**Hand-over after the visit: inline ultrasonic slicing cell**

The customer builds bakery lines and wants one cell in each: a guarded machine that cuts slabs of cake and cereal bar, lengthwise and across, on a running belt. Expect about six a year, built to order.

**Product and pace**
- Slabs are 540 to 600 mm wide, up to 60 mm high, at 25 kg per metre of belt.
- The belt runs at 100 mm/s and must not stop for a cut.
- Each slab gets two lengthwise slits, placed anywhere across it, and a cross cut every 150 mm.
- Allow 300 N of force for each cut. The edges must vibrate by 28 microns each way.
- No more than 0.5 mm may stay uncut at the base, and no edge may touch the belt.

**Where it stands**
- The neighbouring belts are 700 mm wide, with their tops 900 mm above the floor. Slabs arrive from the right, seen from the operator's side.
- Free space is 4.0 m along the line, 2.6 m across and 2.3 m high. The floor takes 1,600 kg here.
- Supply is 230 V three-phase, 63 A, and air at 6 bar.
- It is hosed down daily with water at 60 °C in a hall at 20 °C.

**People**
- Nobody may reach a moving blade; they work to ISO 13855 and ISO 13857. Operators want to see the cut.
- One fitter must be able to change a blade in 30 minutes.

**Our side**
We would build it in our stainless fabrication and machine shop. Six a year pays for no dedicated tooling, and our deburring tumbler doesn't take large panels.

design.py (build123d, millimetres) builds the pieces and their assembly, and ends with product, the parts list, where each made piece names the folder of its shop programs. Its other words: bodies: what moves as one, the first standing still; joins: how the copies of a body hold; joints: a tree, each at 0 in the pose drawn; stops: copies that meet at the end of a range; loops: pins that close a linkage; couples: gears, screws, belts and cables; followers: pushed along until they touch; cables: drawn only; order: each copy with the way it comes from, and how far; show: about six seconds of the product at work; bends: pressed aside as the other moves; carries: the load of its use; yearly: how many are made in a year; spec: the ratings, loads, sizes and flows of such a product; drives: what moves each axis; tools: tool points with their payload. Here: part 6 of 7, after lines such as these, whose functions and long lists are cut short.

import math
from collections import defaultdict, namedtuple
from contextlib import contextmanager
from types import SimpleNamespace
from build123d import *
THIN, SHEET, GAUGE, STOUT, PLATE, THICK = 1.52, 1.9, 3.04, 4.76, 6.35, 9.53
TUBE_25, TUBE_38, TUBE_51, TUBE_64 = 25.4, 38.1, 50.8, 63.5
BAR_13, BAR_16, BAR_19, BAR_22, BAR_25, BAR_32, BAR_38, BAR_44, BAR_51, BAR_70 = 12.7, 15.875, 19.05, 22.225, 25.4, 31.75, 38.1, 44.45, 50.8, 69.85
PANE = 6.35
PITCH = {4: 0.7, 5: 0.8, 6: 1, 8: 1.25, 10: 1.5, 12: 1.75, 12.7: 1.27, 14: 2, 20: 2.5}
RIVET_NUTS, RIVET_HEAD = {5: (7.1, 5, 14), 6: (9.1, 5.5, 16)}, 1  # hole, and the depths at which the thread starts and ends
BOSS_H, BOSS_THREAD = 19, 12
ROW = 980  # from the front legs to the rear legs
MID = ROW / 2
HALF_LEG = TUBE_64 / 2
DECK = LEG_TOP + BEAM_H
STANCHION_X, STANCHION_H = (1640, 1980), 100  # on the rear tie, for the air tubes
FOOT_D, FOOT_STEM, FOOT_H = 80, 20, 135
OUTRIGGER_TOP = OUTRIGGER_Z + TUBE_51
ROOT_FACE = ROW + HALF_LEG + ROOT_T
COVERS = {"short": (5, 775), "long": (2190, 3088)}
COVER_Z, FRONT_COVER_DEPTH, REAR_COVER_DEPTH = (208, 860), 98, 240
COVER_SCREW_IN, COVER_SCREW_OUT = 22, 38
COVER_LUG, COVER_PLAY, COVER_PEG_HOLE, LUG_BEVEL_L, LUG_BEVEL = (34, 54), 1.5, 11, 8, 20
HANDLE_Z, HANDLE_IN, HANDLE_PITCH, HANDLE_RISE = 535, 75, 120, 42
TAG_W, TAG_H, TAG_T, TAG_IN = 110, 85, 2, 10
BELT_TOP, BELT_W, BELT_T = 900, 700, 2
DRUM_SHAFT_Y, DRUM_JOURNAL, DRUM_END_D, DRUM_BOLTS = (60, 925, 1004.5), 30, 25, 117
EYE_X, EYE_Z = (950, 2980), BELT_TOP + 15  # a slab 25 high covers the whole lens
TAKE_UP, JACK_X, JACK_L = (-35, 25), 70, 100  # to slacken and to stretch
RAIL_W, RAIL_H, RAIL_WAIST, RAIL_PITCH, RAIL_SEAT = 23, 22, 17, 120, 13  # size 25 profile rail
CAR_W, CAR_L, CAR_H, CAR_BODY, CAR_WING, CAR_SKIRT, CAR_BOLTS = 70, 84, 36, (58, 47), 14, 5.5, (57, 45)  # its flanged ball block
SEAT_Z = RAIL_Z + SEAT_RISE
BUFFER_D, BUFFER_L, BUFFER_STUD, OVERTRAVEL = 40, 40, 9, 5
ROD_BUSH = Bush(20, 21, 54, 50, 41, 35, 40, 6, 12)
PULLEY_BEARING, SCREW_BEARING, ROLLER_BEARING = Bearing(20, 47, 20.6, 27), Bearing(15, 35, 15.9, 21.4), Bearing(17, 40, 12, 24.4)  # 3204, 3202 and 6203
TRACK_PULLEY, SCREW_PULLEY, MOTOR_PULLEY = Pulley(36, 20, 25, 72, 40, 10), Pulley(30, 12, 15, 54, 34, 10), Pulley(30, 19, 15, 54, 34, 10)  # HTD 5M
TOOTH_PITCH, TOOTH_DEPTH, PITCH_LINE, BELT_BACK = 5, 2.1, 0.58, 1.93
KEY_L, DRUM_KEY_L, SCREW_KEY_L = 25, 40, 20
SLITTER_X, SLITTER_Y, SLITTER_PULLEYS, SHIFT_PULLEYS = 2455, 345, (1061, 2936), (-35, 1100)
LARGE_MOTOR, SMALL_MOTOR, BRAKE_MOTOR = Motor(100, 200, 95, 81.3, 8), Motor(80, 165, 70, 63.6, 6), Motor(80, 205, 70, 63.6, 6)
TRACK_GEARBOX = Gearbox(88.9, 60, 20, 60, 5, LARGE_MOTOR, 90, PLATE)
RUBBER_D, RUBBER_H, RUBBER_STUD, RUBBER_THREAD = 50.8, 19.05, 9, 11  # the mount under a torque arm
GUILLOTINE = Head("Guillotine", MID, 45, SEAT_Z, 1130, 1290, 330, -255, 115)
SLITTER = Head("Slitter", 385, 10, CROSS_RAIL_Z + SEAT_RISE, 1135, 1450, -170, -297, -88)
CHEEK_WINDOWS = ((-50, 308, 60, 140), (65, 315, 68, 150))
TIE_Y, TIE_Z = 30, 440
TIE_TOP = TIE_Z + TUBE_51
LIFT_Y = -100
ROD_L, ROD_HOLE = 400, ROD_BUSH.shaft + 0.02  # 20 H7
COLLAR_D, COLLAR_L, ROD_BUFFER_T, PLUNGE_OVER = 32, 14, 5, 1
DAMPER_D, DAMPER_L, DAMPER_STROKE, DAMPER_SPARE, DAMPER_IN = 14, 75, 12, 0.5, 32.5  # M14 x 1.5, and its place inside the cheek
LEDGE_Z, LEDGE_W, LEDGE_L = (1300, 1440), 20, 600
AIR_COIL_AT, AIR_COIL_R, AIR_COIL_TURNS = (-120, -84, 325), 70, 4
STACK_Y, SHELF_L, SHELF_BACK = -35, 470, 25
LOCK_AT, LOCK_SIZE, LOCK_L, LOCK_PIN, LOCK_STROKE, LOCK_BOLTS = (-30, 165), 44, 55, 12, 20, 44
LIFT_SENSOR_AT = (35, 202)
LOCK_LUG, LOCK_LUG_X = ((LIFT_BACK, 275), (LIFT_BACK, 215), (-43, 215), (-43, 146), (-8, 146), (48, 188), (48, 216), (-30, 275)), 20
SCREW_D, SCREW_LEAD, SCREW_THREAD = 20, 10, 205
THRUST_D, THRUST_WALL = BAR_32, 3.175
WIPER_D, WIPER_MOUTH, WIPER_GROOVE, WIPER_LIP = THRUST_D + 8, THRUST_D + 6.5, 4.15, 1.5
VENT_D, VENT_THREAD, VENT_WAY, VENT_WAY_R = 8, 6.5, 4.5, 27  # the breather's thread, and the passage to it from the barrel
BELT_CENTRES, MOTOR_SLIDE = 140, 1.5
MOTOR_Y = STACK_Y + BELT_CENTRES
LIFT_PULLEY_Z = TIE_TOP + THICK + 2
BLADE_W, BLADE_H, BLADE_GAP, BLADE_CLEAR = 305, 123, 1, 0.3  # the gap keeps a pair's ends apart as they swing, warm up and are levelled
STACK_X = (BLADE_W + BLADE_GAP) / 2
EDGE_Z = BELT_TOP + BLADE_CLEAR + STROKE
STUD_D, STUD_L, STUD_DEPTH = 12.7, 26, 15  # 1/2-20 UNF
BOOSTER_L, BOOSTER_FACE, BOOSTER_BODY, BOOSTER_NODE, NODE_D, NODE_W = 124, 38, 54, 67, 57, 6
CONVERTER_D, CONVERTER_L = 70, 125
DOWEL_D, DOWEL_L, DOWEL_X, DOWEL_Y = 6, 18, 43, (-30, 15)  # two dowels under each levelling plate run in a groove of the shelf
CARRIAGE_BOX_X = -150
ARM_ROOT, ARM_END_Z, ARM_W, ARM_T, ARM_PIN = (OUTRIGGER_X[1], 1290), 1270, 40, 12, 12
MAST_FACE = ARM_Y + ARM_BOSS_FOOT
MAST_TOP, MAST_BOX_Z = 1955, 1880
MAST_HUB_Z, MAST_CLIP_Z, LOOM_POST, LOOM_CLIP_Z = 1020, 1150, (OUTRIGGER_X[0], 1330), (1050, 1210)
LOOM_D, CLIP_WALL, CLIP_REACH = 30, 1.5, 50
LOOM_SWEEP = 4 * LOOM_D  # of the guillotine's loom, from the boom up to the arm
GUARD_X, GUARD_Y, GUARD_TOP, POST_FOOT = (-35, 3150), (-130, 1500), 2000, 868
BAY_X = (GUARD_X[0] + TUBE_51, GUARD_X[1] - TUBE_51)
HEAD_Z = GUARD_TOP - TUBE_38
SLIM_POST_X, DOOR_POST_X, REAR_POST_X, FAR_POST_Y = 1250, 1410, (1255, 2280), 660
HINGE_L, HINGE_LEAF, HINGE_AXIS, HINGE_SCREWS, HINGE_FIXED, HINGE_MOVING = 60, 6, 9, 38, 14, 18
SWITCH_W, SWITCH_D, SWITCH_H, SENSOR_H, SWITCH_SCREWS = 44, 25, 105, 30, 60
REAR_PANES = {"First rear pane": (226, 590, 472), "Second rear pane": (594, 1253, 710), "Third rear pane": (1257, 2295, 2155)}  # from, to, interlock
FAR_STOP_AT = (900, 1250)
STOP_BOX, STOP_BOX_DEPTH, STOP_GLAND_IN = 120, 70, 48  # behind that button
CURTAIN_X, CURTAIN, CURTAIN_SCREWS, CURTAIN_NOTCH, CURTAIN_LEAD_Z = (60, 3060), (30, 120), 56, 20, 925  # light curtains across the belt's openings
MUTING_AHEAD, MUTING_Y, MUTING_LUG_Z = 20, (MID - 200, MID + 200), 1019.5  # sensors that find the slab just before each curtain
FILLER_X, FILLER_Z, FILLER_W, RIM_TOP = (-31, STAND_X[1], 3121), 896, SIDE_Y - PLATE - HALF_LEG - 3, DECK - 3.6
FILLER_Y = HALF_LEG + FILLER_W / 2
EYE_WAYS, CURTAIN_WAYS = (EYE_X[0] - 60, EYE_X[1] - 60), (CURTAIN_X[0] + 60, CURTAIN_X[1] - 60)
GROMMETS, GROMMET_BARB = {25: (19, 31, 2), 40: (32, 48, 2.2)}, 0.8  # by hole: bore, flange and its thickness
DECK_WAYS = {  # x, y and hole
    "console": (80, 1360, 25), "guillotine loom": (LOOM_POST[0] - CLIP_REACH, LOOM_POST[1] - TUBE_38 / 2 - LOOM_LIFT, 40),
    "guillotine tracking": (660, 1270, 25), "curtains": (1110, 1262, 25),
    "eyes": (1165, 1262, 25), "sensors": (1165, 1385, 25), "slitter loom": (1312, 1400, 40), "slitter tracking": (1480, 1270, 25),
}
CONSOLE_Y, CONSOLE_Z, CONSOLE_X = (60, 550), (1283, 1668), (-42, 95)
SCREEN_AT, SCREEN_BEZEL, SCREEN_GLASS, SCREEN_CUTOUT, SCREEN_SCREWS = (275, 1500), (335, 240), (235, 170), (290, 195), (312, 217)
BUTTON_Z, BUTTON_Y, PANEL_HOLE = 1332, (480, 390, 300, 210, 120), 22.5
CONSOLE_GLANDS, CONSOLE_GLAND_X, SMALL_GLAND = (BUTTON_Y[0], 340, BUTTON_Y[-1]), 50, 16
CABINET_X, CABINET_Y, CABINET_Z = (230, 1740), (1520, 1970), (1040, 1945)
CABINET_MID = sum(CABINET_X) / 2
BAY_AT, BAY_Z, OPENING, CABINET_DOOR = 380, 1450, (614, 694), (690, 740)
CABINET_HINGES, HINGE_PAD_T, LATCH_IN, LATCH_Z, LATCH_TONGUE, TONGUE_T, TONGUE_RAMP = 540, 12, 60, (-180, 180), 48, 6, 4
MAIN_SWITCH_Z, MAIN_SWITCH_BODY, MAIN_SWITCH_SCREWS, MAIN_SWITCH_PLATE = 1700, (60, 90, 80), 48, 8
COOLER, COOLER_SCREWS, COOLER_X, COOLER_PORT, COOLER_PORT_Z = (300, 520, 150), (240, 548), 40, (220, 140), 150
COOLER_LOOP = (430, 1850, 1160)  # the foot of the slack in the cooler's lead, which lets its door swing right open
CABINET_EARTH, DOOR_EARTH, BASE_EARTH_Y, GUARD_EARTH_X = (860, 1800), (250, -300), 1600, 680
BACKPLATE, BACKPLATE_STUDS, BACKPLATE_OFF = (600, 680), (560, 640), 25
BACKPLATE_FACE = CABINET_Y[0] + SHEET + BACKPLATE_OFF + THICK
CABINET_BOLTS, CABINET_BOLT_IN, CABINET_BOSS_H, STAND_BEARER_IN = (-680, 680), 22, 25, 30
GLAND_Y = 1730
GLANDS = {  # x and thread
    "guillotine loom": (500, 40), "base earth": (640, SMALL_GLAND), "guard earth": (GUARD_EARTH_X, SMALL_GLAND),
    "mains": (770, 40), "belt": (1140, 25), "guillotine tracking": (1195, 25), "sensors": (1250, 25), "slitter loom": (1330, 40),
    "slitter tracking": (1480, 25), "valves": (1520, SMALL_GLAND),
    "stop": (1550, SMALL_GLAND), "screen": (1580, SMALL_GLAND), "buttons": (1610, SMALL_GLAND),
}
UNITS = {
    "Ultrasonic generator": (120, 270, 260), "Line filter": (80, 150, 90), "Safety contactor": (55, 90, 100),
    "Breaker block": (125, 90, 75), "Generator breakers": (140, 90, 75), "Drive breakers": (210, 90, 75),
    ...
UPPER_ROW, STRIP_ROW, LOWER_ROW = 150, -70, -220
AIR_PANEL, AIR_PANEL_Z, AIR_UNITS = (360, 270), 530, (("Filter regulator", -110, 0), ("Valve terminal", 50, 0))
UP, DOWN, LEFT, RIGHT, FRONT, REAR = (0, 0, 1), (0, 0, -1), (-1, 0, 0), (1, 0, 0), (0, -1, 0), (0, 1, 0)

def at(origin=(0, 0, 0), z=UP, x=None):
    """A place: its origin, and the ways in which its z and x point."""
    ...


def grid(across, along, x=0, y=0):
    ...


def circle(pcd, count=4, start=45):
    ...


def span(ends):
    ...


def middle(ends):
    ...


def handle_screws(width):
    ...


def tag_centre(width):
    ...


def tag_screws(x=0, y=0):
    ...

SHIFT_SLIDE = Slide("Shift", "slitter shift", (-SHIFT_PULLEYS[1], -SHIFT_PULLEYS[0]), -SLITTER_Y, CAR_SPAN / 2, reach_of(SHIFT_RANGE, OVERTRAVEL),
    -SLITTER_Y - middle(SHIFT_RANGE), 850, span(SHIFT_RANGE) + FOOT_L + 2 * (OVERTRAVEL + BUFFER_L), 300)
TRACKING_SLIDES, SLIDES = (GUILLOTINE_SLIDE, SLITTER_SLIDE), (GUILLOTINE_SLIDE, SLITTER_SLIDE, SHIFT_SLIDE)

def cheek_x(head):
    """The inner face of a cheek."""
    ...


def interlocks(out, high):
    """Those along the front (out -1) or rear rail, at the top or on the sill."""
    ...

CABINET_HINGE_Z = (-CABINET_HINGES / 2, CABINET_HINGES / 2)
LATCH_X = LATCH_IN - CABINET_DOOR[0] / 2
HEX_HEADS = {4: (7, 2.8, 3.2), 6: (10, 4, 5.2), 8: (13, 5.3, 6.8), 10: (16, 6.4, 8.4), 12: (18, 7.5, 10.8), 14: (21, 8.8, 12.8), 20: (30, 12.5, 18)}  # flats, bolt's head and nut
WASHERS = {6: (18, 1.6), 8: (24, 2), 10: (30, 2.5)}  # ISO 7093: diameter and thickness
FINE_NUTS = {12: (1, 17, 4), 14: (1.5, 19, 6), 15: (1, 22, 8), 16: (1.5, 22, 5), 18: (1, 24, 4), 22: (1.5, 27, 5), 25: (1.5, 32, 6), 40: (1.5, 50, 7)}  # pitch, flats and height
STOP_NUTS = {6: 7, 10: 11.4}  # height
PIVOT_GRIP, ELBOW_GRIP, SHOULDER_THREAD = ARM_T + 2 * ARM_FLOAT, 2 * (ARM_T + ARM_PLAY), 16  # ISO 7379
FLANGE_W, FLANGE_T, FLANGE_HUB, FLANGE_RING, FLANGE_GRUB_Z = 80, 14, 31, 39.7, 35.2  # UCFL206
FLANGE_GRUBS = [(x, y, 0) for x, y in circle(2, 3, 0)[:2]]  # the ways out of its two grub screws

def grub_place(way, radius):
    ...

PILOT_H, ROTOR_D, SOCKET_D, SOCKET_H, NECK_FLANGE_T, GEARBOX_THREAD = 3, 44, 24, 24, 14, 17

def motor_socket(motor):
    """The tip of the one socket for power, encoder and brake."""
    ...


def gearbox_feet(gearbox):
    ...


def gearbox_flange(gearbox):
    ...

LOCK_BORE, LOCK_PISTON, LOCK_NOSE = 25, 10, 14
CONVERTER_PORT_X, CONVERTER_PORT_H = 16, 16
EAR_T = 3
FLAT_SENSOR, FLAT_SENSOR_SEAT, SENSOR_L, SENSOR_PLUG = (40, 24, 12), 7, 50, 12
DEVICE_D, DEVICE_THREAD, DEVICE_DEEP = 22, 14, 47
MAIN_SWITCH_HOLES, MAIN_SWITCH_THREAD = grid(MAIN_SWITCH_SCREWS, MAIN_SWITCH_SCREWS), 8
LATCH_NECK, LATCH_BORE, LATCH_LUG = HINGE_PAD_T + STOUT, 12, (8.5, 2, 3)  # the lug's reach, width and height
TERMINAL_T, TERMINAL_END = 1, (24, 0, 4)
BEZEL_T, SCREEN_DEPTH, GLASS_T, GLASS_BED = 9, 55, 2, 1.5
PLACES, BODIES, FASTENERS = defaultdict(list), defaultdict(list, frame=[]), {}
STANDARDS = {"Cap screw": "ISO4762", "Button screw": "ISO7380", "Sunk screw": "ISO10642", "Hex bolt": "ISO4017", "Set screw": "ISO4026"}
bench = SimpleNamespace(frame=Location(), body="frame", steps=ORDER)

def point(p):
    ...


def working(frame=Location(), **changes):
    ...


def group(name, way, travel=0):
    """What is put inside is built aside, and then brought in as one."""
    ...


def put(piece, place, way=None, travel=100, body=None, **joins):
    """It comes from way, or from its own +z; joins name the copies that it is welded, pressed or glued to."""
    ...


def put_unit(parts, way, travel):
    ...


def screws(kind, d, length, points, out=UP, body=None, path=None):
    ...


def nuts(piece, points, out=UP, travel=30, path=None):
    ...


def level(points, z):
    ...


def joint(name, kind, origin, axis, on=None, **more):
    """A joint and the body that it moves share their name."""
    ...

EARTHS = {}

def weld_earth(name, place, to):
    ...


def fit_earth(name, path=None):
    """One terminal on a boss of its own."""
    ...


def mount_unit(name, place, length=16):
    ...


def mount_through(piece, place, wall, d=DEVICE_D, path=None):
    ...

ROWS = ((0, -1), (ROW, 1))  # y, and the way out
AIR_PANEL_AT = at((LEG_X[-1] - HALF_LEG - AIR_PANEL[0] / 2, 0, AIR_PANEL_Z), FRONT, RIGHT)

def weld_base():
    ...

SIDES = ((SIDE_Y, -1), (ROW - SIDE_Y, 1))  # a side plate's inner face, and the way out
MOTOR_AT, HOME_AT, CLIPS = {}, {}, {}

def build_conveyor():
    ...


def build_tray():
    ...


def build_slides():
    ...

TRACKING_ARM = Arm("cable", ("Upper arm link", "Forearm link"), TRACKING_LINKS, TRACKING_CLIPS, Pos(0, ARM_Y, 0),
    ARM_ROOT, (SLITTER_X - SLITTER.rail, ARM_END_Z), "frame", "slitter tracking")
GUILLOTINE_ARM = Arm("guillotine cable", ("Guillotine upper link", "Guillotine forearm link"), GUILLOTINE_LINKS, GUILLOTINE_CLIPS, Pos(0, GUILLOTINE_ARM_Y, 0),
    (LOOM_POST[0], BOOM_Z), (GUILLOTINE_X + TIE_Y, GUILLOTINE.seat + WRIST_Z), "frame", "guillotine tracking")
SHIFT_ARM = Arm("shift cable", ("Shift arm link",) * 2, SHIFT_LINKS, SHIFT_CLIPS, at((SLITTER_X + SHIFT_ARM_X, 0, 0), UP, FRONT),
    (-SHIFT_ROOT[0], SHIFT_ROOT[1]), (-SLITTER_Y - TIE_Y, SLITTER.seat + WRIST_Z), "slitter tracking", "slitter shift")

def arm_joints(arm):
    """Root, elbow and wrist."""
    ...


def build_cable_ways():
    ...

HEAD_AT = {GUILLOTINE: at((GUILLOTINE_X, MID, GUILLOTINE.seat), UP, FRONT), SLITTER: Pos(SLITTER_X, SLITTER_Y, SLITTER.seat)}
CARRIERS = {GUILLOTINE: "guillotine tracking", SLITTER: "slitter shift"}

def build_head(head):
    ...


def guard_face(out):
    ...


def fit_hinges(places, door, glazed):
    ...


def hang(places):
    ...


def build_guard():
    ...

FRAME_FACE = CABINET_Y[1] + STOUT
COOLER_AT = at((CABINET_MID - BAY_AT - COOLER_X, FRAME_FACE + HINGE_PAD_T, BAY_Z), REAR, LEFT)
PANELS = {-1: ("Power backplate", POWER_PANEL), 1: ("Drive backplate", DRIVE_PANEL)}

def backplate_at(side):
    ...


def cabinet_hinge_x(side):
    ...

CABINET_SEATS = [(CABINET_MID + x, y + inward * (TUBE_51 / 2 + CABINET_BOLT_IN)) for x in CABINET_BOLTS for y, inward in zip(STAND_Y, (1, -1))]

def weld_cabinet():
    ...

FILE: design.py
def hang_cabinet_door(side):
    bay, face, x = "drive bay" if side > 0 else "power bay", FRAME_FACE + HINGE_PAD_T, cabinet_hinge_x(side)
    name, centre, inside = f"{bay} door", CABINET_MID + side * BAY_AT, face - STOUT
    latches = {f"{bay} latch {k}": at((centre + side * LATCH_X, face, BAY_Z + z), REAR, (-side, 0, 0)) for k, z in enumerate(LATCH_Z, 1)}
    joint(name, "hinge", (x, face + HINGE_AXIS, BAY_Z), (0, 0, -side), range=[0, 90], holds_by="hand", after=dict.fromkeys(latches, 90))
    places = [at((x, face, BAY_Z + z), REAR, (-side, 0, 0)) for z in CABINET_HINGE_Z]
    with group(name, REAR, 100), working(body=name):
        door = put("Cabinet door" if side > 0 else "Cooler door", at((centre, face - STOUT * (side < 0), BAY_Z), (0, -side, 0), (side, 0, 0)))
        weld_earth(name, at((centre + side * DOOR_EARTH[0], inside, BAY_Z + DOOR_EARTH[1]), FRONT, UP), door)
        for u, z in grid(*COOLER_SCREWS, COOLER_X) if side < 0 else ():
            put("Weld boss", at((centre - u, inside - BOSS_H, BAY_Z + z), REAR), FRONT, 30, weld=[door])
        put("Door gasket", at((centre, inside, BAY_Z), FRONT, RIGHT), glue=[door])
        fit_earth(name)
        fit_hinges(places, name, False)
        for latch, place in latches.items():
            with working(place):
                pair = put_unit([("Latch housing", Pos()), ("Latch spindle", Pos(), latch)], UP, 30)
                nuts("Lock nut M22", [(0, 0, -STOUT)], DOWN)
                joint(latch, "hinge", (0, 0, 0), UP, range=[0, 90], holds_by=pair[::-1])
    hang(places)
    for (latch, place), z in zip(latches.items(), LATCH_Z):
        seat = place * Pos(0, 0, -LATCH_NECK - TONGUE_T)
        through_port = [(0, -30, 0), (COOLER_AT.position.X - seat.position.X, 0, math.copysign(COOLER_PORT_Z, z) - z), (0, 150, 0)]  # fitted with the door open
        put("Latch tongue", seat, through_port, body=latch)
        screws("Button screw", 5, 8, [tuple(seat.position)], FRONT, latch, through_port)

def build_cabinet():
    with group("cabinet", UP, 100):
        weld_cabinet()
    screws("Hex bolt", 8, 20, level(CABINET_SEATS, CABINET_Z[0] - CABINET_BOSS_H - THICK), DOWN)
    fit_earth("cabinet", [(0, 0, 200), (0, 400, 0)])
    for x, thread in GLANDS.values():
        mount_through(f"Gland M{thread}", at((x, GLAND_Y, CABINET_Z[0]), DOWN), GAUGE, thread, [(0, 0, -120)])
    with working(at((CABINET_MID, FRAME_FACE, MAIN_SWITCH_Z), REAR, RIGHT)):
        put("Main switch", Pos(0, 0, -STOUT), [(0, 0, -20), (BAY_AT, 0, 0), (0, 0, 150)])
        put("Switch handle", Pos(), travel=40)
        screws("Button screw", 4, 20, level(MAIN_SWITCH_HOLES, MAIN_SWITCH_PLATE))
    for side, (piece, units) in PANELS.items():
        with working(backplate_at(side)):
            with group(piece.lower(), UP, 500):
                put(piece, Pos(0, 0, -THICK))
                for name, x, y in units:
                    mount_unit(name, Pos(x, y, 0), 12)
            screws("Cap screw", 6, 20, level(grid(*BACKPLATE_STUDS), 0))
    for side in PANELS:
        hang_cabinet_door(side)
    with working(COOLER_AT, body="power bay door"):
        put("Cabinet cooler", Pos())
        screws("Hex bolt", 6, 16, level(grid(*COOLER_SCREWS), EAR_T))


def build_covers():
    with working(AIR_PANEL_AT):
        for name, x, y in AIR_UNITS:
            mount_unit(name, Pos(x, y, PLATE), 8)
    for y, out in ROWS:
        for size, ends in COVERS.items():
            piece, width = f"{size.title()} {'rear' if out > 0 else 'front'} cover", span(ends)
            depth = REAR_COVER_DEPTH if out > 0 else FRONT_COVER_DEPTH
            with working(at((middle(ends), y + out * (HALF_LEG + depth), middle(COVER_Z)), (0, -out, 0), (out, 0, 0))):
                with group(piece.lower(), DOWN, 150):
                    put(piece, Pos())
                    put_unit([("Handle", at((side * (width / 2 - HANDLE_IN), HANDLE_Z - middle(COVER_Z), 0), DOWN, RIGHT)) for side in (-1, 1)], DOWN, 30)
                    screws("Button screw", 6, 12, level(handle_screws(width), THIN))
                    if out < 0:
                        put("Warning plate", at((*tag_centre(width), 0), DOWN, RIGHT))
                        screws("Button screw", 4, 8, level(tag_screws(*tag_centre(width)), -TAG_T), DOWN)
                        nuts("Nut M4", level(tag_screws(*tag_centre(width)), THIN))
                top = span(COVER_Z) / 2  # it hangs on the upper lugs; the heads of the lower screws are pegs in its flange
                for kind, y_at, way in (("Hex bolt", top, REAR), ("Cap screw", THIN + COVER_PLAY - top, FRONT)):
                    screws(kind, 6, 10, [(x * (width / 2 - COVER_SCREW_IN), y_at, depth - COVER_SCREW_OUT) for x in (-1, 1)], way)


weld_base()
build_conveyor()
build_tray()
build_slides()
build_head(GUILLOTINE)
build_head(SLITTER)
build_cable_ways()
build_covers()
build_guard()
build_cabinet()


# ======== Cables
# Rails:
#   230 V three-phase, 63 A: mains cable > main switch > main breaker > line filter > two safety contactors in series > a two-pole breaker
#     for each of the four generators (16 A) and, by the feeder to the drive panel, for each of the six drives (10 A).
#   230 V, two-pole 6 A each, ahead of the contactors: the cooler, and by a cable to the drive panel the 24 V supply.
#   24 V, 20 A, from that supply, in 4 mm2 to the circuit protector and nowhere else. Its eight channels each trip by themselves, and none gives more
#     than the 4 A of a 0.34 mm2 lead: controllers and contactors 2 A, screen 2 A, the drives' logic 4 A, brakes 3 A, valves 1 A,
#     front guard locks 3 A, rear guard locks 3 A, sensors and curtains 2 A.
#   Air, 6 bar: the filter regulator's G1/2 inlet > valve terminal > a twin tube to each loom > the head's hub > its lock and its two converters.
#   Earth: the mains cable's earth core > terminal strips > a stud each on the cabinet, its doors, the base and the guard.
# Each motor has one hybrid cable (4 x 2.5 mm2 for 27 A peak, encoder pair, brake pair) from a drive of its own, which also switches its brake:
#   drives 1 to 3: belt, guillotine tracking and slitter tracking, each straight from the cabinet;
#   drive 4: guillotine plunge, in the guillotine's loom; drives 5 and 6: slitter shift and plunge, in the slitter's loom. A cable arm carries each loom.
# Generators 1 to 4 each feed one converter by a coaxial lead in the looms, beside its cooling tube and the locks' air; each loom has a branch from either panel.
# Between the panels, a multicore takes the safety controller's outputs to the contactors' coils and their mirror contacts back; a bus starts the generators.
# the valves and the pressure switch share one cable. A plunge starts only when its lock's sensor shows the pin drawn.
# Both stop buttons, the fifteen guard switches and the two light curtains go to the safety controller on two channels. No beam is blanked.
# Only the beams up to the slab's height are muted, and only while both muting sensors, 400 apart, see the slab and the belt runs; the belt's
# encoder ends the muting 20 mm after they lose it. The slab then fills the throat; a hand on it, or between two slabs, trips the curtain.
# A stop brakes the axes within 0.1 s (ISO 13855: 2000 x 0.1 = 200 of the 300 to the blades), removes their torque, opens both contactors
# and vents the locks, whose springs drive the pins in where the blades are up. Every motor cable carries an earth core.
# A loom, or a bundle of single wires, is drawn as one cable; plugs, ducts and the ties that hold leads to the frame are left out

CABLES = []
BLACK, GREY, YELLOW, ORANGE, BLUE, PALE, GREEN = "black rubber", "grey rubber", "#d8c030 rubber", "orange rubber", "#27356b rubber", "#f1efd2 rubber", "#7fae2e rubber"
FEEDER, MOTOR_CABLE, EARTH_WIRE, LEAD = 18, 13, 6, 5  # 3 x 16 mm2, hybrid, 10 mm2, sensor
UNDER_DECK, LOOM_RUN, CONSOLE_RUN = 800, 780, 745
Held = namedtuple("Held", "at way")  # a clip, and the way in which the cable passes it


def cable(d, finish, *way, bend=None):
    """Runs by way of corners, which it rounds; a name among them is the body that carries the corners after it."""
    body, ends = bench.body, []
    for item in way:
        if isinstance(item, str):
            body = item
        else:
            place, held = item if isinstance(item, Held) else (item, None)
            ends.append((body, Vector(point(tuple(place))), held))
    legs = [b - a for (_, a, _), (_, b, _) in zip(ends, ends[1:])]
    fixed = [k in (0, len(legs)) or held is not None for k, (_, _, held) in enumerate(ends)]
    room = [leg.length * (0.9 if any(fixed[k:k + 2]) else 0.48) for k, leg in enumerate(legs)]
    through = [(*ends[0][:2], legs[0])]
    for k, (body, corner, held) in enumerate(ends[1:-1]):
        cut = min(bend or 6 * d, *room[k:k + 2])
        rounded = [(ends[k + 1 + sign][0] if 2 * cut > leg.length else body, corner + leg.normalized() * cut * sign, leg)
            for leg, sign in zip(legs[k:k + 2], (-1, 1))]
        through += rounded if held is None else [(body, corner, Vector(held))]
    through.append((*ends[-1][:2], legs[-1]))
    CABLES.append({"d": d, "finish": finish, "through": [[body, [round(c, 1) for c in p], [round(c, 3) for c in leg.normalized()]]
        for body, p, leg in through]})


def to_motor(axis, motor, lead_in):
    """The last two corners of a motor's cable, in the machine's frame."""
    x, y, z = motor_socket(motor)
    return [tuple((MOTOR_AT[axis] * Pos(x + out, y, z)).position) for out in (lead_in, 0)]


STRIP_L, STRIP_H, STRIP_D = UNITS["Terminal strip"]
STRIP_Y, STRIP_Z = BACKPLATE_FACE + STRIP_D, BAY_Z + STRIP_ROW


def from_cabinet(gland, z):
    """From a terminal strip down through a gland."""
    x = GLANDS[gland][0]
    return [(x, STRIP_Y, STRIP_Z), (x, GLAND_Y, STRIP_Z), (x, GLAND_Y, z)]


def through_deck(way, z, dx=0, dy=0):
    x, y, _ = DECK_WAYS[way]
    return x + dx, y + dy, z


def from_earth(name, lead_in):
    x, y, z = TERMINAL_END
    return [tuple((EARTHS[name] * Pos(x + out, y, z)).position) for out in (0, lead_in)]


def wire_earths():
    for name in ("base", "guard"):
        tip, near = from_earth(name, 60)
        cable(EARTH_WIRE, GREEN, *from_cabinet(f"{name} earth", near[2]), near, tip)
    tip, near = from_earth("cabinet", 50)
    x = CABINET_MID - BAY_AT + STRIP_L / 2 - 90
    cable(EARTH_WIRE, GREEN, tip, near, (near[0], near[1], STRIP_Z - 60), (x, near[1], STRIP_Z), (x, STRIP_Y, STRIP_Z))
    for name, side in (("power bay door", -1), ("drive bay door", 1)):
        tip, near = from_earth(name, 70)
        x = CABINET_MID + side * (BAY_AT + STRIP_L / 2 - 60)
        cable(EARTH_WIRE, GREEN, name, tip, near, (near[0], near[1] - 70, near[2]), "frame", (x + side * 60, 1800, STRIP_Z - 220),
            (x, 1790, STRIP_Z + 10), (x, STRIP_Y, STRIP_Z + 10), bend=50)


def wire_cabinet():
    for side, (_, units) in PANELS.items():
        with working(backplate_at(side)):
            for name, x, y in (unit for unit in units if unit[0] != "Terminal strip"):
                way, apart = math.copysign(1, STRIP_ROW - y), min(18, UNITS[name][0] / 2 - 12)
                for u in (x - apart, x + apart):  # one cable in and one out
                    d = FEEDER if y == LOWER_ROW and (side < 0 or "breakers" in name) else 8
                    cable(d, GREY, (u, y + way * UNITS[name][1] / 2, 28), (u, STRIP_ROW - way * STRIP_H / 2, 28))
    left, right = (CABINET_MID + side * (BAY_AT - STRIP_L / 2) for side in (-1, 1))
    for d, y, z in ((FEEDER, 0, 0), (8, 15, 14), (12, -15, -13), (7, 15, -14)):  # switched feeder, unswitched 230 V, safety multicore, bus
        cable(d, GREY, *[(x, STRIP_Y - STRIP_D / 2 + y, STRIP_Z + z) for x in (left, right)])
    for gland, x, z in (("guillotine loom", right + 12, 1200), ("slitter loom", left - 65, 1160)):  # its branch from the other panel
        end, y = GLANDS[gland][0], GLAND_Y + 50
        cable(FEEDER, PALE, (x, STRIP_Y, STRIP_Z), (x, y, STRIP_Z), (x, y, z), (end + math.copysign(90, x - end), y, z), (end, GLAND_Y, z - 60),
            (end, GLAND_Y, CABINET_Z[0]))
    _, height, depth = MAIN_SWITCH_BODY
    for x, end in ((CABINET_MID + 14, left - 14), (CABINET_MID - 14, left - 40)):
        y = CABINET_Y[1] - depth / 2
        cable(FEEDER, BLACK, (x, y, MAIN_SWITCH_Z - height / 2), (x, y, STRIP_Z), (end, y - 150, STRIP_Z), (end, STRIP_Y, STRIP_Z))
    (x, y, z), (loop_x, loop_y, loop_z) = COOLER_AT.position, COOLER_LOOP
    cable(8, BLACK, (x, STRIP_Y, STRIP_Z), (x, loop_y, STRIP_Z), (x, loop_y, loop_z), (loop_x, loop_y, loop_z),
        "power bay door", (loop_x, loop_y, z - COOLER_PORT_Z), (x - 60, y - 70, z - COOLER_PORT_Z), (x - 60, y, z - COOLER_PORT_Z))
    cable(28, BLACK, *from_cabinet("mains", 14), (GLANDS["mains"][0], 2300, 14))


def wire_fixed_motors():
    cable(MOTOR_CABLE, ORANGE, *from_cabinet("belt", 700), (900, 1100, 700), (850, 900, 440), *to_motor("belt", SMALL_MOTOR, 120))
    for axis in ("guillotine tracking", "slitter tracking"):
        near, tip = to_motor(axis, LARGE_MOTOR, 66)
        cable(MOTOR_CABLE, ORANGE, *from_cabinet(axis, UNDER_DECK), through_deck(axis, UNDER_DECK, 0, 170),
            through_deck(axis, UNDER_DECK), through_deck(axis, near[2]), near, tip)


def box_top(x, y, z):
    return x, y, z + UNITS["Junction box"][2]


def over_arm(arm, loop):
    """A loom's way from clip to clip round the elbow, and the two clips."""
    root, elbow, wrist = ((arm.place * Pos(p)).position for p in arm_joints(arm))
    rising, falling = (elbow - root).normalized(), (wrist - elbow).normalized()
    upper, fore = (Vector(CLIPS[f"{arm.name} {link}"]) for link in ("arm", "forearm"))
    past = CLIP_REACH * math.tan(math.radians(rising.get_angle(falling) / 2))
    corner = (upper + rising * (arm.clips[0] * arm.links[0] + past) + fore - falling * (arm.clips[1] * arm.links[1] + past)) / 2
    clips = Held(upper, rising), Held(fore, falling)
    return [f"{arm.name} arm", clips[0], corner + (rising - falling).normalized() * loop, f"{arm.name} forearm", clips[1]], *clips


def wire_looms():
    (x, y, _), boom = CLIPS["post"], CLIPS["boom"]
    box = box_top(*(HEAD_AT[GUILLOTINE] * Pos(GUILLOTINE.box, TIE_Y, TIE_TOP)).position)
    way, upper, fore = over_arm(GUILLOTINE_ARM, 20)
    cable(LOOM_D, PALE, *from_cabinet("guillotine loom", LOOM_RUN), (x, y, LOOM_RUN), (x, y, boom[2]), Held(boom, FRONT),
        upper.at - upper.way * LOOM_SWEEP, *way, "guillotine tracking", fore.at + fore.way * 120,
        (box[0], box[1], box[2] + 105), box, bend=3 * LOOM_D)
    x, y, z = CLIPS["mast"]
    box = box_top(SLITTER_X + CARRIAGE_BOX_X, ROW, SEAT_Z + THICK)
    side = (box[0] - UNITS["Junction box"][1] / 2, ROW + 10, box[2] - 28)
    top, hole = Vector(x, DECK_WAYS["slitter loom"][1], z), Vector(through_deck("slitter loom", OUTRIGGER_TOP + SHEET / 2))
    way, upper, fore = over_arm(TRACKING_ARM, 70)
    cable(LOOM_D, PALE, *from_cabinet("slitter loom", LOOM_RUN), top + (hole - top) * (z - LOOM_RUN) / (z - hole.Z),
        top, (x, 1080, z), upper.at - upper.way * 160, *way, fore.at + fore.way * 85, "slitter tracking",
        (side[0] - 135, side[1] + 70, 1205), (side[0] - 75, *side[1:]), side, bend=120)
    head = box_top(*(HEAD_AT[SLITTER] * Pos(SLITTER.box, TIE_Y, TIE_TOP)).position)
    way, upper, fore = over_arm(SHIFT_ARM, 90)
    turn = upper.at - upper.way * 455
    cable(LOOM_D, PALE, "slitter tracking", box, (box[0], box[1], turn.Z), turn, *way, "slitter shift", (head[0], head[1], head[2] + 130), head, bend=170)
    near, tip = to_motor("slitter shift", SMALL_MOTOR, 70)
    cable(MOTOR_CABLE, ORANGE, "slitter tracking", (box[0] + 30, ROW + UNITS["Junction box"][0] / 2, side[2]),
        (box[0] + 30, 1250, side[2]), (near[0] - 160, near[1], near[2]), near, tip)
    x, y, z = HOME_AT[SHIFT_SLIDE]
    cable(LEAD, YELLOW, "slitter tracking", (x - FLAT_SENSOR[2] / 2, y + FLAT_SENSOR[0] / 2, z), (x - FLAT_SENSOR[2] / 2, 880, z), (x + 60, 880, z),
        (box[0], 880, side[2]), (box[0], ROW - UNITS["Junction box"][0] / 2, side[2]))


def air_coil():
    """The corners of a flat coil of tube behind the slitter's lift plate."""
    x, y, z = AIR_COIL_AT
    turn = ((1, 1), (1, -1), (-1, -1), (-1, 1))
    return [(x + u * (AIR_COIL_R - 1.75 * k), y, z + v * (AIR_COIL_R - 1.75 * k)) for k, (u, v) in enumerate(turn * AIR_COIL_TURNS)]


def wire_head(head):
    plunge, slitter = f"{head.name.lower()} plunge", head is SLITTER
    z, port = TIE_TOP + 25, EDGE_Z + BLADE_H + BOOSTER_L + CONVERTER_L + CONVERTER_PORT_H - head.seat
    box, hub = (UNITS[name][0] / 2 for name in ("Junction box", "Sensor hub"))
    with working(HEAD_AT[head], body=CARRIERS[head]):
        tip, _, socket = motor_socket(BRAKE_MOTOR)
        drop = [(head.box, 175, z), (head.box, 175, TIE_TOP + socket)] + ([(tip + 70, 200, TIE_TOP + socket)] if slitter else [])
        cable(MOTOR_CABLE, ORANGE, (head.box, TIE_Y + box, z), *drop, (tip + 70, MOTOR_Y, TIE_TOP + socket), (tip, MOTOR_Y, TIE_TOP + socket))
        cable(9, YELLOW, (head.box - 35, TIE_Y + box, z + 15), (head.box - 35, 110, z + 60), (head.hub, 110, z + 90),
            (head.hub, TIE_Y, z + 90), (head.hub, TIE_Y, TIE_TOP + UNITS["Sensor hub"][2]))
        for k, x in enumerate((-STACK_X, STACK_X)):
            start, end, air = head.box + 30 * k - 15, x + CONVERTER_PORT_X, x - CONVERTER_PORT_X
            if slitter:
                low, high, face = 1290 - head.seat, head.plate_top + 60 - head.seat, LIFT_Y - LEDGE_W - 14
                lead = [(start, -100, z), (x + 145, face - 9 * k, high + 90), plunge, (x + 145, face, low),
                    (x + 10, face, low), (x + 10, face, high), (end, STACK_Y, high + 40)]
            else:
                lead = [(start, -100 - 60 * k, z), (end + 60, -110 - 50 * k, z - 70 - 60 * k), plunge, (end, STACK_Y, port + 100)]
            cable(8, BLACK if slitter else (YELLOW, ORANGE)[k], (start, TIE_Y - box, z), *lead, (end, STACK_Y, port), bend=70)
            start = head.hub + 24 * k - 12
            cable(6, BLUE, (start, TIE_Y - hub, z), (start, -180 + 55 * k, z), (air - 30, -200 + 75 * k, z - 110 + 50 * k),  # looped for the stroke
                plunge, *air_coil() * (slitter and k == 0), (air, STACK_Y, port + 110), (air, STACK_Y, port), bend=60)
        outside = cheek_x(head) + THICK
        sensor = outside - (THICK + LOCK_LUG_X - PLATE - 2) + SENSOR_L + SENSOR_PLUG
        for k, (finish, (y, height), tip) in enumerate(((YELLOW, LIFT_SENSOR_AT, sensor), (BLUE, LOCK_AT, outside + LOCK_L + 12),
                (YELLOW, (LOCK_AT[0], LOCK_AT[1] - 16), outside + LOCK_L))):
            start, rear, (window, window_z, _, _) = head.hub + 14 * (k - 1), 72 + 8 * k, CHEEK_WINDOWS[1]
            cable(LEAD, finish, (start, TIE_Y + hub, z), (start, rear + 20, z), (start, rear + 20, TIE_Z - 150 - 10 * k), (-90, 165 + 8 * k, TIE_Z - 190),
                (200, 165 + 8 * k, TIE_Z - 190), (outside - 70, window + 10 * k, window_z), (tip + 30, window + 10 * k, window_z),
                (tip + 30, y, height), (tip, y, height))


def wire_console():
    rear, screen = CONSOLE_X[0] - GAUGE + DEVICE_DEEP, CONSOLE_X[0] - GAUGE + SCREEN_DEPTH
    for k, (gland, y, x, z) in enumerate(zip(("stop", "screen", "buttons"), CONSOLE_GLANDS, (rear, screen, rear), (BUTTON_Z, SCREEN_AT[1], BUTTON_Z))):
        run, beside = CONSOLE_GLAND_X + 14 * k, circle(9, 3)[k]
        cable(7, YELLOW, *from_cabinet(gland, CONSOLE_RUN), through_deck("console", CONSOLE_RUN, *beside), through_deck("console", 1060, *beside),
            (run, 1000, 1060 + 10 * k), (CONSOLE_GLAND_X, y, 1050 + 12 * k), (CONSOLE_GLAND_X, y, z), (x, y, z), bend=90)
    for a, b in zip(BUTTON_Y[1:], BUTTON_Y[2:]):
        cable(3, BLUE, (rear, a - 4, BUTTON_Z + 6), (rear + 20, a - 4, BUTTON_Z + 6), (rear + 20, b + 4, BUTTON_Z + 6), (rear, b + 4, BUTTON_Z + 6))


def lock_end(lock, side):
    """Where a lead leaves a guard switch along its rail."""
    return lock.x + side * SWITCH_W / 2, guard_face(lock.out) - lock.out * lock.inset, HEAD_Z - 16 if lock.high else DECK + 16


def wire_guard():
    """Guard switches are wired in series; the leads follow the guard's rails, and step inside only round a post."""
    box_x, box_z = ARM_ROOT[0], MAST_BOX_Z + 35
    width, _, depth = UNITS["Interlock box"]
    for out, posts in ((-1, (SLIM_POST_X, DOOR_POST_X)), (1, REAR_POST_X)):
        inside, high, low = guard_face(out) - out * (TUBE_38 + 4), interlocks(out, True), interlocks(out, False)
        for a, b in [*zip(high, high[1:]), *zip(low, low[1:])]:
            start, end, between = lock_end(a, 1), lock_end(b, -1), [x for x in posts if a.x < x < b.x]
            left, right, z = min(between, default=0), max(between, default=0), start[2]
            detour = [(left - 58, start[1], z), (left - 36, inside, z), (right + 36, inside, z), (right + 58, end[1], z)]
            cable(LEAD, GREY, start, *detour * bool(between), end)
        start, end = lock_end(high[0], -1), lock_end(low[0], -1)
        cable(LEAD, GREY, start, (BAY_X[0] + 20, *start[1:]), (BAY_X[0] + 20, *end[1:]), end)
        fed = next(lock for lock in high if lock.x > box_x)
        y, run, z = lock_end(fed, 0)[1] - out * SWITCH_D / 2, inside - out * 25, HEAD_Z - 30
        if out > 0:
            cable(LEAD, GREY, (box_x + width / 2, MAST_FACE - 50, box_z), (box_x + 110, MAST_FACE - 50, box_z), (box_x + 110, run, z), (fed.x, run, z), (fed.x, y, z))
            start, stop_x = lock_end(high[-1], 1), GUARD_X[1] + PANE - DEVICE_DEEP
            gland_x, (button_y, button_z) = GUARD_X[1] - STOP_GLAND_IN, FAR_STOP_AT
            cable(LEAD, GREY, start, (stop_x - 30, *start[1:]), (stop_x - 30, start[1], button_z), (stop_x - 30, button_y + 300, button_z),
                (gland_x, button_y + 200, button_z), (gland_x, button_y + 30, button_z), (stop_x + 4, button_y + DEVICE_D / 2 - 1, button_z))
        else:
            cable(LEAD, GREY, (box_x, MAST_FACE - depth, box_z), (box_x, MAST_FACE - depth - 50, HEAD_Z - 6), (box_x, run, HEAD_Z - 6), (fed.x, run, z), (fed.x, y, z))


def wire_sensors():
    x, face = ARM_ROOT[0], MAST_FACE + TUBE_38
    width, height, depth = UNITS["Junction box"]
    cable(15, GREY, *from_cabinet("sensors", UNDER_DECK), through_deck("sensors", UNDER_DECK), through_deck("sensors", MAST_HUB_Z),
        (x, DECK_WAYS["sensors"][1], MAST_HUB_Z), (x, face + depth, MAST_HUB_Z))
    cable(9, GREY, (x, face + 35, MAST_HUB_Z + height / 2), (x, face + 35, 1300), (x, face + 8, 1400), (x, face + 8, 1600), (x - 40, face + 8, 1660),
        (x - 30, MAST_FACE - 50, 1770), (x - 30, MAST_FACE - 50, MAST_BOX_Z - UNITS["Interlock box"][1] / 2))
    ports = iter([(x - width / 2, face + 12 + 14 * (k % 3), MAST_HUB_Z - 45 + 10 * k) for k in range(10)])

    def to_box(x, y, z):
        port = next(ports)
        return [(x, y, z), (x, y, port[2]), port]

    for k, (end, curtain, (y, out)) in enumerate((end, curtain, side) for end in (1, 0) for curtain in (False, True) for side in SIDES):
        run, z, way = MID + out * (MID - FILLER_Y), 672 - 5.5 * k, (CURTAIN_WAYS if curtain else EYE_WAYS)[end]
        if curtain:
            x0 = CURTAIN_X[end] + math.copysign(CURTAIN[0] / 2, way - CURTAIN_X[end])
            lead = [(x0, run, CURTAIN_LEAD_Z), (way, run, CURTAIN_LEAD_Z)]
        else:
            tip = y + out * (SENSOR_L + SENSOR_PLUG)
            lead = [(EYE_X[end], tip, EYE_Z), (EYE_X[end], tip + out * 20, EYE_Z), (way + 25, tip + out * 20, EYE_Z + 15), (way, run, EYE_Z + 15)]
        cross = way if end else EYE_WAYS[0] + 20 * curtain
        under = dict.fromkeys([(way, run, z), (cross, run, z), (cross, ROW - FILLER_Y, z), (1150, ROW - FILLER_Y, z)])
        cable(LEAD, BLACK, *lead, *under, *to_box(*through_deck("curtains" if curtain else "eyes", z, *circle(9)[2 * end + (out > 0)])))
    for x in CURTAIN_X:  # each pair of muting sensors plugs into its curtain's receiver
        for k, y in enumerate(MUTING_Y):
            sensor, tip, socket = x + MUTING_AHEAD, DECK + SENSOR_L + SENSOR_PLUG, FILLER_Z + SHEET + CURTAIN[1]
            run, z, end = sensor + 7 * (1 - k), tip + 18, (x + 7 - 14 * k, ROW - FILLER_Y)
            cable(LEAD, BLACK, (sensor, y, tip), (sensor, y, z), (run, y + 60, z), (run, end[1] - 70, z), (*end, z), (*end, socket), bend=16)
    for k, slide in enumerate(TRACKING_SLIDES):
        (home, y, z), drop, run = HOME_AT[slide], ROW + HALF_LEG + 9, ROOT_FACE + 7
        cable(LEAD, BLACK, (home, y, z), (home, drop, z), (home, drop, 930), (home + math.copysign(80, x - home), run, 930),
            (1140 + 60 * k, run, 930), *to_box(1140 + 60 * k, face + 45, 930))
    with working(AIR_PANEL_AT):
        (_, regulator, _), (_, valves, _) = AIR_UNITS
        filter_w, valves_w = (UNITS[name][0] / 2 for name, _, _ in AIR_UNITS)
        cable(12, BLUE, (regulator + filter_w, 20, 35), (valves - valves_w, 20, 35))
        cable(LEAD, BLACK, (regulator + filter_w, -20, 35), (valves - valves_w, -20, 35))
        outlets = [point((valves + u, UNITS["Valve terminal"][1] / 2, 35)) for u in (-60, -30, 30)]
    for k, ((x, y, z), gland) in enumerate(zip(outlets, ("guillotine loom", "slitter loom", "valves"))):
        sag, end, tied = (0, 9, 38)[k], GLANDS[gland][0], ROW - BAR_13 / 2 - 4.5
        last = from_cabinet(gland, 640 - sag)[::-1] if gland == "valves" else [(end, GLAND_Y - 40, 640 - sag), (end, GLAND_Y - 180, LOOM_RUN)]  # a tube goes on inside its loom
        cable(8, BLACK, (x, y, z), (x, y, z + 140), (x - 200, 900, z + 120), (2390, 900, 620 - sag), (2300, 900, 345 - sag), (2150, 900, 337 - sag),
            (STANCHION_X[1] + 65, tied, 333 - sag), (STANCHION_X[0] - 65, tied, 333 - sag), (1460, 900, 345 - sag), (1250, 900, 470 - sag),
            (1000, 1400, 640 - sag), *last, bend=160)


wire_cabinet()
wire_earths()
wire_fixed_motors()
wire_looms()
wire_head(GUILLOTINE)
wire_head(SLITTER)
wire_console()
wire_guard()
wire_sensors()


# ======== Materials and bought parts

STAINLESS = "stainless steel 304"
MATERIALS = {
    ("HDPE", "white plastic"): ("Outfeed bed", "Middle bed", "Infeed bed", "Product guide", "Belt scraper"),
    ("acetal (POM)", "white plastic"): (*TRACKING_ARM.pieces, *GUILLOTINE_ARM.pieces, "Shift arm link", "Wiper cap"),
    ("acrylic", "yellow plastic"): ("Warning plate",),
    ("PC", "clear"): ("Near door", "Far door", "Rear door", "Service door", "Door rib", "Front pane", *REAR_PANES, "Near end pane", "Far end pane"),
    ("rubber NBR", "black rubber"): ("Rod buffer",),
    ("foam", "black rubber"): ("Door gasket", "Console gasket", "Hood gasket", "Stop box gasket"),
    ("aluminium 6061-T6", "aluminium"): ("Left cross beam", "Right cross beam", "Power backplate", "Drive backplate"),
    ("titanium grade 2", "titanium"): ("Blade", "Booster", "Nodal sleeve"),
    (STAINLESS, "#10282a paint"): ("Console fascia",),
}


def thread(male, d, start, end, pitch=None):
    return {"male": male, "d": d, "pitch": pitch or PITCH[d], "from": list(start), "to": list(end)}


def threads_in(d, depth, points, out, pitch=None):
    return [thread(False, d, p, [c - depth * o for c, o in zip(p, out)], pitch) for p in points]


def male(d, z0, z1, pitch=None):
    return [thread(True, d, (0, 0, z0), (0, 0, z1), pitch)]


def bought(name, grams, material="stainless steel", finish=None, threads=None, **more):
    return {"bought": name, "material": material, "finish": finish or material, "grams": round(grams, 1), **({"threads": threads} if threads else {}), **more}


def steel_bar(d, length):
    return math.pi / 4 * d ** 2 * length * 0.0077


def fastener(kind, d, length):
    if kind in STANDARDS:
        return {"bought": f"{STANDARDS[kind]} M{d}x{length}", "finish": "stainless steel"}
    flats, height, _ = HEX_HEADS[d]
    outside, t = WASHERS[d] if "Washer" in kind else (0, 0)
    name = f"{'button head screw' if 'screw' in kind else 'hex bolt'} M{d} x {length} with a nylon locking patch" + (f" and a captive washer {outside} x {t}" if t else "")
    return bought(name, steel_bar(d, length - t) + steel_bar(1.05 * flats, height) + steel_bar(outside, t), threads=male(d, 0, t - length))


def lock_nut(name, d):
    pitch, flats, height = FINE_NUTS[d]
    return bought(f"{name} M{d}x{pitch}, {flats} across flats, {height} high", steel_bar(1.05 * flats, height) - steel_bar(d, height),
        threads=threads_in(d, height, [(0, 0, 0)], DOWN, pitch))


def bearing_rings(piece, name, outer, inner):
    return {f"{piece} outer ring": bought(name, outer), f"{piece} inner ring": bought(name, inner)}


def motor_parts(kind, name, case, rotor):
    return {f"{kind} motor case": bought(name, case), f"{kind} motor rotor": bought(name, rotor)}


def gearbox_parts(kind, gearbox, name, case):
    tappings = threads_in(8, GEARBOX_THREAD, gearbox_feet(gearbox), FRONT) + threads_in(gearbox.motor.screw, NECK_FLANGE_T, gearbox_flange(gearbox), RIGHT)
    return {f"{kind} gearbox case": bought(name, case, threads=tappings), f"{kind} gearbox output": bought(name, 450),
        f"{kind} gearbox input": bought(name, 600)}


def bush_part(bush, name, grams):
    return bought(name, grams, "aluminium", threads=threads_in(bush.thread, bush.deep, level(grid(bush.pitch, bush.pitch), 0), DOWN))


def pulley_part(pulley, grams):
    grub = None if pulley is TRACK_PULLEY else threads_in(5, (pulley.hub - pulley.bore) / 2, [(-pulley.hub / 2, 0, pulley.hub_l / 2)], LEFT)
    return bought(f"timing pulley HTD 5M, {pulley.teeth} teeth, {pulley.belt} mm belt, bore {pulley.bore}, keyway", grams, "aluminium", threads=grub)

def belt_part(pulley, centres, finish):
    length = 2 * centres + pulley.teeth * TOOTH_PITCH
    name = f"timing belt HTD 5M, {pulley.belt} wide, {length} long, {'open-ended' if pulley is TRACK_PULLEY else 'endless'}, polyurethane with steel cords"
    return bought(name, length * pulley.belt * 0.0028, "rubber", finish, flexible=True)


def device(name, grams, finish):
    return bought(name, grams, "pa6", finish, male(DEVICE_D, 0, -DEVICE_THREAD, 1.5))


FLANGE_BEARING = "oval flanged bearing unit SUCFL206, stainless, shaft 30, bolts 117 apart"
BALL_SCREW = f"stainless ball screw and nut {SCREW_D} x {SCREW_LEAD}, thread {SCREW_THREAD} long, 9 kN, food-grade lubricated for life"
IDLER = "timing idler pulley HTD 5M, 36 teeth, 25 mm belt, on two sealed stainless ball bearings 6804, bore 20"
LOCK_CYLINDER = f"air cylinder, bore {LOCK_BORE}, stroke {LOCK_STROKE}, spring extended, 6 bar, with end-position sensor 24 V"
DAMPER = f"stainless shock absorber M{DAMPER_D} x 1.5, stroke {DAMPER_STROKE}, 20 J, spring return, with a dead stop, food-grade oil"
HINGE = "stainless stop hinge 60, stops at 90 degrees"
LATCH = "quarter-turn latch 22 mm, opened only by its 8 mm square key, with friction seal, IP66"
SCREEN = "colour touch screen 12 inch, 24 V 20 W, IP66"
UNIT_NAMES = {
    "Ultrasonic generator": ("ultrasonic generator 20 kHz, 230 V 2400 W", 5500, "light grey paint"),
    "Line filter": ("three-phase line filter 230 V 63 A", 1800, "aluminium"),
    "Breaker block": ("circuit breaker block 230 V, 7 poles: 63 A three-pole main, 2 x 6 A two-pole", 900, "light grey plastic"),
    "Generator breakers": ("circuit breaker block 230 V, 8 poles: 4 x 16 A two-pole", 950, "light grey plastic"),
    "Drive breakers": ("circuit breaker block 230 V, 12 poles: 6 x 10 A two-pole", 1400, "light grey plastic"),
    "Safety contactor": ("safety contactor, 3 poles 65 A, coil 24 V 4 W, mirror contact", 650, "dark grey plastic"),
    "Terminal strip": ("DIN rail terminal strip, 80 ways with earth terminals", 900, "grey plastic"),
    "Servo drive": ("servo drive 230 V 1500 W, 9 A, 27 A peak, with safe torque off and brake output", 1900, "dark grey plastic"),
    "Power supply": ("DIN rail power supply 230 V to 24 V 20 A", 1000, "aluminium"),
    "Circuit protector": ("electronic circuit breaker 24 V, 8 fused channels set from 1 to 4 A, 20 A in all", 220, "light grey plastic"),
    "Motion controller": ("motion controller 24 V 15 W, 8 axes, 32 inputs, 16 outputs", 700, "dark grey plastic"),
    "Safety controller": ("safety controller 24 V 6 W, 12 dual inputs, 4 safe outputs", 450, "yellow plastic"),
    "Network switch": ("Ethernet switch 24 V 5 W, 8 ports", 300, "dark grey plastic"),
    "Filter regulator": ("air filter regulator G1/2, 10 bar, with pressure switch 24 V", 900, "light grey plastic"),
    "Valve terminal": ("valve terminal, 4 x 3/2 valves, 24 V 4 W", 800, "light grey plastic"),
    "Junction box": ("junction box IP69K with feed-through plugs", 450, "light grey plastic"),
    "Sensor hub": ("sensor and air hub, 4 ports M12, 24 V, IP69K", 180, "yellow plastic"),
    "Interlock box": ("stainless junction box IP69K, 12 ports M12", 1100, "stainless steel"),
}
BOUGHT = {
    **{piece: fastener(*sizes) for piece, sizes in FASTENERS.items()},  # A2-70; those on the moving axes are set in food-grade thread locker
    **{f"Nut M{d}": {"bought": f"ISO4032 M{d}", "finish": "stainless steel"} for d in (4, 6, 8, 20)},
    "Dowel": {"bought": f"ISO2338 {DOWEL_D}x{DOWEL_L}", "finish": "stainless steel"},
    **{f"Stop nut M{d}": {"bought": f"ISO7040 M{d}", "finish": "stainless steel"} for d in STOP_NUTS},
    **{f"Rivet nut M{d}": bought(f"closed-end countersunk rivet nut M{d}, stainless, for a {hole} hole",
        steel_bar(hole, end + 3) - steel_bar(d, end), threads=threads_in(d, end - start, [(0, 0, -start)], UP))
    for d, (hole, start, end) in RIVET_NUTS.items()},
    "Bearing nut": lock_nut("self-locking nut with a nylon ring", SCREW_BEARING.bore),
    "Bonded seal": bought("bonded seal M6, 6.7 x 11 x 1, stainless and nitrile", 0.4),
    "Ring terminal": bought("crimp ring terminal M6 for 10 mm2, earth", 4, "copper", "tin"),
    **{f"Grommet {hole}": bought(f"snap-in rubber grommet for a {hole} mm hole, bore {bore}, 2 mm panel", hole / 7, "rubber", "black rubber", flexible=True)
        for hole, (bore, _, _) in GROMMETS.items()},
    **{f"Lock nut M{d}": lock_nut("hex lock nut", d) for d in FINE_NUTS if d != SCREW_BEARING.bore},
    "Washer nut M6": bought("nylon insert lock nut M6 with a captive washer 18 x 1.6", 5.3, threads=threads_in(6, STOP_NUTS[6], [(0, 0, WASHERS[6][1])], DOWN)),
    "Pivot screw": bought(f"shoulder screw ISO 7379 {ARM_PIN} x {PIVOT_GRIP:.0f}, M10", 40, threads=male(10, 0, -SHOULDER_THREAD)),
    "Elbow screw": bought(f"shoulder screw ISO 7379 {ARM_PIN} x {ELBOW_GRIP:.0f}, M10", 48, threads=male(10, 0, -SHOULDER_THREAD)),
    "Jack screw": bought(f"socket head screw M8 x {JACK_L}, threaded to the head", 44, threads=male(8, 0, -JACK_L)),
    "Spring pin": bought("stainless coiled spring pin 5/16 x 3/4 inch", 4, "stainless spring steel 301", "stainless steel"),
    "Pulley key": bought(f"parallel key DIN6885 A 6 x 6 x {KEY_L}", 6.6),
    "Drum key": bought(f"parallel key DIN6885 A 8 x 7 x {DRUM_KEY_L}", 16.8),
    "Screw key": bought(f"parallel key DIN6885 A 4 x 4 x {SCREW_KEY_L}", 2.4),
    "Bore circlip": bought("stainless bore circlip DIN 472 47 x 1.75, groove 49.5 x 1.85", 6.5, "stainless spring steel 301", "stainless steel"),
    "Stack stud": bought(f"high-strength stud 1/2-20 UNF x {STUD_L}", 23, "steel", threads=male(STUD_D, -STUD_L / 2, STUD_L / 2)),
    "Levelling foot": bought("hygienic levelling foot M20 x 100, base 80, 1500 kg", 690, threads=male(FOOT_STEM, 32, FOOT_H)),
    **bearing_rings("Roller bearing", "stainless ball bearing 6203 2RS, 17 x 40 x 12", 48, 17),
    **bearing_rings("Pulley bearing", "stainless double-row angular contact ball bearing 3204 2RS, 20 x 47 x 20.6", 120, 38),
    **bearing_rings("Outboard bearing", "stainless ball bearing 6204 2RS, 20 x 47 x 14", 77, 29),
    **bearing_rings("Screw bearing", "stainless double-row angular contact ball bearing 3202 2RS, 15 x 35 x 15.9", 48, 20),
    "Flange bearing housing": bought(FLANGE_BEARING, 790),
    "Flange bearing ring": bought(FLANGE_BEARING, 140, threads=[thread(False, 6, grub_place(way, FLANGE_RING / 2), grub_place(way, DRUM_JOURNAL / 2))
        for way in FLANGE_GRUBS]),
    "Drum lagging": bought("food-grade nitrile lagging sleeve 150 x 5, ground with a crown", 2000, "rubber NBR", "white rubber"),
    "Conveyor belt": bought(f"polyurethane food conveyor belt {BELT_W} x {BELT_T}, hot spliced", 12500, "rubber", "white plastic", flexible=True),
    **{f"{slide.name} rail": bought(f"hardened stainless linear guide rail, size 25 x {slide.rail}, holes {RAIL_PITCH} apart", 3.2 * slide.rail) for slide in SLIDES},
    **{f"{slide.name} belt": belt_part(TRACK_PULLEY, span(slide.pulleys), "white plastic") for slide in SLIDES},
    "Plunge belt": belt_part(SCREW_PULLEY, BELT_CENTRES, "black rubber"),
    "Guide rod": bought(f"hardened stainless linear shaft 20 h6 x {ROD_L}", 965),
    "Damper body": bought(DAMPER, 62, threads=male(DAMPER_D, 0, -DAMPER_L, FINE_NUTS[DAMPER_D][0])),
    "Damper plunger": bought(DAMPER, 14),
    "Rail block": bought("stainless linear guide block with recirculating balls, size 25, flanged, sealed, 20 kN", 620,
        threads=threads_in(8, CAR_WING, level(grid(*CAR_BOLTS[::-1]), CAR_H), UP)),
    "Rail buffer": bought(f"cellular polyurethane crash buffer {BUFFER_D} x {BUFFER_L} with an M8 stud, 30 J in 25 mm", 45, "rubber", "black rubber",
        male(8, 0, -BUFFER_STUD)),
    "Rubber mount": bought("rubber mount 2 x 3/4 inch between stainless plates, M10 stud and thread, 1500 N/mm", 130, finish="black rubber",
        threads=male(10, 0, -RUBBER_STUD) + threads_in(10, RUBBER_THREAD, [(0, 0, RUBBER_H)], UP)),  # plates and rubber as one
    "Rod bush": bush_part(ROD_BUSH, "housed linear ball bush 20, self-aligning by 0.5 degrees, stainless balls, block 54 x 50 x 41, 882 N", 255),
    "Rod collar": bought("set collar DIN 705 A 20", 51, threads=threads_in(6, 6, [(COLLAR_D / 2, 0, COLLAR_L / 2)], RIGHT)),
    "Track pulley": pulley_part(TRACK_PULLEY, 200),
    "Idler pulley": bought(IDLER, 170, "aluminium"),
    "Idler sleeve": bought(IDLER, 60),
    "Screw pulley": pulley_part(SCREW_PULLEY, 105),
    "Motor pulley": pulley_part(MOTOR_PULLEY, 90),
    "Ball screw": bought(BALL_SCREW, 520, threads=male(SCREW_BEARING.bore, 0, LIFT_PULLEY_Z - TIE_TOP, 1)),
    "Ball nut": bought(BALL_SCREW, 420),
    "Barrel ring": bought("O-ring 67 x 2, NBR", 0.9, "rubber NBR", "black rubber"),
    "Rod wiper": bought(f"snap-in rod wiper {THRUST_D} x {WIPER_D} x 4", 2, "rubber NBR", "blue rubber"),
    "Breather": bought(f"stainless breather plug M{VENT_D} with a sintered filter and a splash cap, 25 L/min at 0.02 bar", 9, threads=male(VENT_D, 0, -VENT_THREAD)),
    **motor_parts("Large", "stainless servo motor 230 V 1500 W, 4.8 N m, 3000 rpm, multiturn absolute encoder, IP69K", 6000, 1400),
    **motor_parts("Small", "stainless servo motor 230 V 750 W, 2.4 N m, 3000 rpm, multiturn absolute encoder, IP69K", 3200, 900),
    **motor_parts("Brake", "stainless servo motor 230 V 750 W, 2.4 N m, 3000 rpm, multiturn absolute encoder, 24 V spring brake, IP69K", 3900, 1100),
    **gearbox_parts("Tracking", TRACK_GEARBOX, "right-angle hollow-shaft servo gearbox 5:1, bore 20, 70 N m, for a 100 flange", 3900),
